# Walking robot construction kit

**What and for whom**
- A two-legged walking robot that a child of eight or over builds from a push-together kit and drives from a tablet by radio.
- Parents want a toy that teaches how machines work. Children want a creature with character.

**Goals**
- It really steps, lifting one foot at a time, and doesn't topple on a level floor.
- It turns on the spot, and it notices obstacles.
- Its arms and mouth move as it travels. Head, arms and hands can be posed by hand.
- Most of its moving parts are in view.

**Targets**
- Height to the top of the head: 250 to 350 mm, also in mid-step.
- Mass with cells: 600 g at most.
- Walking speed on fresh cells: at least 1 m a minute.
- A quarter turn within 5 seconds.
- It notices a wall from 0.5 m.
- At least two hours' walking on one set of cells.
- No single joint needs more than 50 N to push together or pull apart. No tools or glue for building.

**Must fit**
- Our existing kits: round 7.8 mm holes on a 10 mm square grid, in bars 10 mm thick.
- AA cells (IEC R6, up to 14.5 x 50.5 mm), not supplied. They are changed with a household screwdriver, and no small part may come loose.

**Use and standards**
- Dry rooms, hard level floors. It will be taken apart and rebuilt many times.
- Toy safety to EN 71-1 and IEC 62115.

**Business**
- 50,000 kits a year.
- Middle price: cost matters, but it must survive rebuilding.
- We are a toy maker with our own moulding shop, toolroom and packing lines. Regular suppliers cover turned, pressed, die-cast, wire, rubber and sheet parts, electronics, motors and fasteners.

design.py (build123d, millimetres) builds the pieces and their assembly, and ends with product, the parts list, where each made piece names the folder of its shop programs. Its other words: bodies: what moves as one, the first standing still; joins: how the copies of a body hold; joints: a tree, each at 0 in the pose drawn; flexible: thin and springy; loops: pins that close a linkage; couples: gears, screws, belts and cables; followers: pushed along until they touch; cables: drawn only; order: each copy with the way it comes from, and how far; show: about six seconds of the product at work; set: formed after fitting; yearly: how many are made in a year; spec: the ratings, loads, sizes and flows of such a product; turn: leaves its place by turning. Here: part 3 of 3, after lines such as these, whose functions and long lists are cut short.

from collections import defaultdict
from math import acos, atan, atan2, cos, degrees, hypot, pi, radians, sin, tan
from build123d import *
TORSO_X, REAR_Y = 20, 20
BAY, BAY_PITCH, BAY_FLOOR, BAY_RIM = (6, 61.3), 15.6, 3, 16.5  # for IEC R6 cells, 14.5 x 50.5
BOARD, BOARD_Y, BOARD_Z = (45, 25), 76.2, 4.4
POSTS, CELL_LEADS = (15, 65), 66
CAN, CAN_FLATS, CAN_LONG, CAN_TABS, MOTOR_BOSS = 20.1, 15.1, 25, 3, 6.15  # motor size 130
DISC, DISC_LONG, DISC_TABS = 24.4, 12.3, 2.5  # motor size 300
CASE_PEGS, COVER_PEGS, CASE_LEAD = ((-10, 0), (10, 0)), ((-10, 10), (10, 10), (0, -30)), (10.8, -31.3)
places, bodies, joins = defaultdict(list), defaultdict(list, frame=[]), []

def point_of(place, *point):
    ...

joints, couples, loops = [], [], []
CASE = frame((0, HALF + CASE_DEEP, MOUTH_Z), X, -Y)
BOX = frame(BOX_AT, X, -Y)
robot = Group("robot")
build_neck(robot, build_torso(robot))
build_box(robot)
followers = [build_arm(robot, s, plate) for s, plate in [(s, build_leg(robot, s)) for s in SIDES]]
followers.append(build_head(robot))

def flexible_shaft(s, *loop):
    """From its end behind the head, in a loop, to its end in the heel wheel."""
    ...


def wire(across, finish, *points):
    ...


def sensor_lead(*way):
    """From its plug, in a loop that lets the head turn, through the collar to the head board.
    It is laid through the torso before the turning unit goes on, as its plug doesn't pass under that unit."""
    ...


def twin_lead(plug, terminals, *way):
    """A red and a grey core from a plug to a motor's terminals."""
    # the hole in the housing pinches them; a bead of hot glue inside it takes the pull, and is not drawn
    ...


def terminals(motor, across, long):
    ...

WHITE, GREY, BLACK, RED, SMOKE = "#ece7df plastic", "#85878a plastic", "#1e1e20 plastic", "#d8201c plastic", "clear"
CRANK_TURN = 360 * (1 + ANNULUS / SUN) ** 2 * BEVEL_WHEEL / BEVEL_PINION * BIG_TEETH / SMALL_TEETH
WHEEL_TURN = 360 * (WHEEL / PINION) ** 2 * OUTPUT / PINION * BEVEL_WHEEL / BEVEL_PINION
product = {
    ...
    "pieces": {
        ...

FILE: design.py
        "Sensor socket": {"bought": "upright mini-DIN socket, 4-pin, 12 V 1 A", "material": "PA6", "finish": WHITE, "grams": 2},
        "Motor plug": {"bought": "moulded jack plug 2.5 mm, 2-pole, on its lead", "material": "PVC", "finish": WHITE, "grams": 2},

        "Sensor plug": {"bought": "moulded mini-DIN plug, 4-pin, on its lead", "material": "PVC", "finish": WHITE, "grams": 3},
    },
    "bodies": bodies,
    "joins": joins,
    "joints": joints,
    "couples": couples,
    "loops": loops,
    "followers": followers,

    "cables": [
        flexible_shaft(1, (95, 55, 211), (135, 50, 174), (159, 44, 108), (148, 38, 58), (114, 32, 24)),
        flexible_shaft(-1, (-80, 58, 215), (-133, 52, 175), (-166, 38, 95), (-151, 26, 47), (-117, 15, 23)),
        sensor_lead((0, -69, 160), (-1, -66, 174), (0, -35, 185), (6, -5, 188), (10, 26, 187), (26, 34, 190), (44, 37, 203), (55, 42, 224), (52, 42, 251), (35, 34, 279)),
        *twin_lead(places["Motor plug"][0], terminals("Walking motor", CAN, CAN_LONG + CAN_TABS), (-15, -56, 166), (-14, -32, 176), (-9, 0, 183), (-3, 14, 188),
                   (0, REAR_Y, 185), (0, REAR_Y, 181.5)),
        *twin_lead(places["Motor plug"][1], terminals("Turning motor", DISC, DISC_LONG + DISC_TABS), (12, -62, 172), (10, -42, 182), (12, -10, 184), (12, 18, 184), (14, 29, 184),
                   (30, 38, 184), (26, 50, 194), *(point_of(CASE, *CASE_LEAD, z) for z in (-8, 0, 12, 25)), point_of(CASE, 7, -28, 27)),
        wire(1, "red plastic", *(point_of(BOX, *p) for p in ((-BAY_PITCH, BAY[0] + 1.5, 0.55), (-BAY_PITCH, 40, 0.7), (-BAY_PITCH, 63, 0.8), (-BAY_PITCH, CELL_LEADS, BOARD_Z)))),
        wire(1, "black plastic", *(point_of(BOX, *p) for p in ((BAY_PITCH, BAY[1] - 1.5, 0.55), (BAY_PITCH, 63.5, 0.7), (BAY_PITCH, CELL_LEADS, BOARD_Z)))),
    ],
    "order": robot.steps,
    "spec": {"volts": 4.5, "watts": 2.5, "size": [None, None, 300], "grams": 510,
             "work": [{"drive": "walk", "by": "motor", "out": "lower crank", "travel": 360 * 360 / CRANK_TURN, "newtons": 50, "rated": 1.2}]},
    "show": [{"light": True, "seconds": 0.5}, {"move": {"walk": 2 * CRANK_TURN}, "seconds": 3.5, "steady": True},
             {"move": {"turn": WHEEL_TURN}, "seconds": 2, "steady": True}],
}
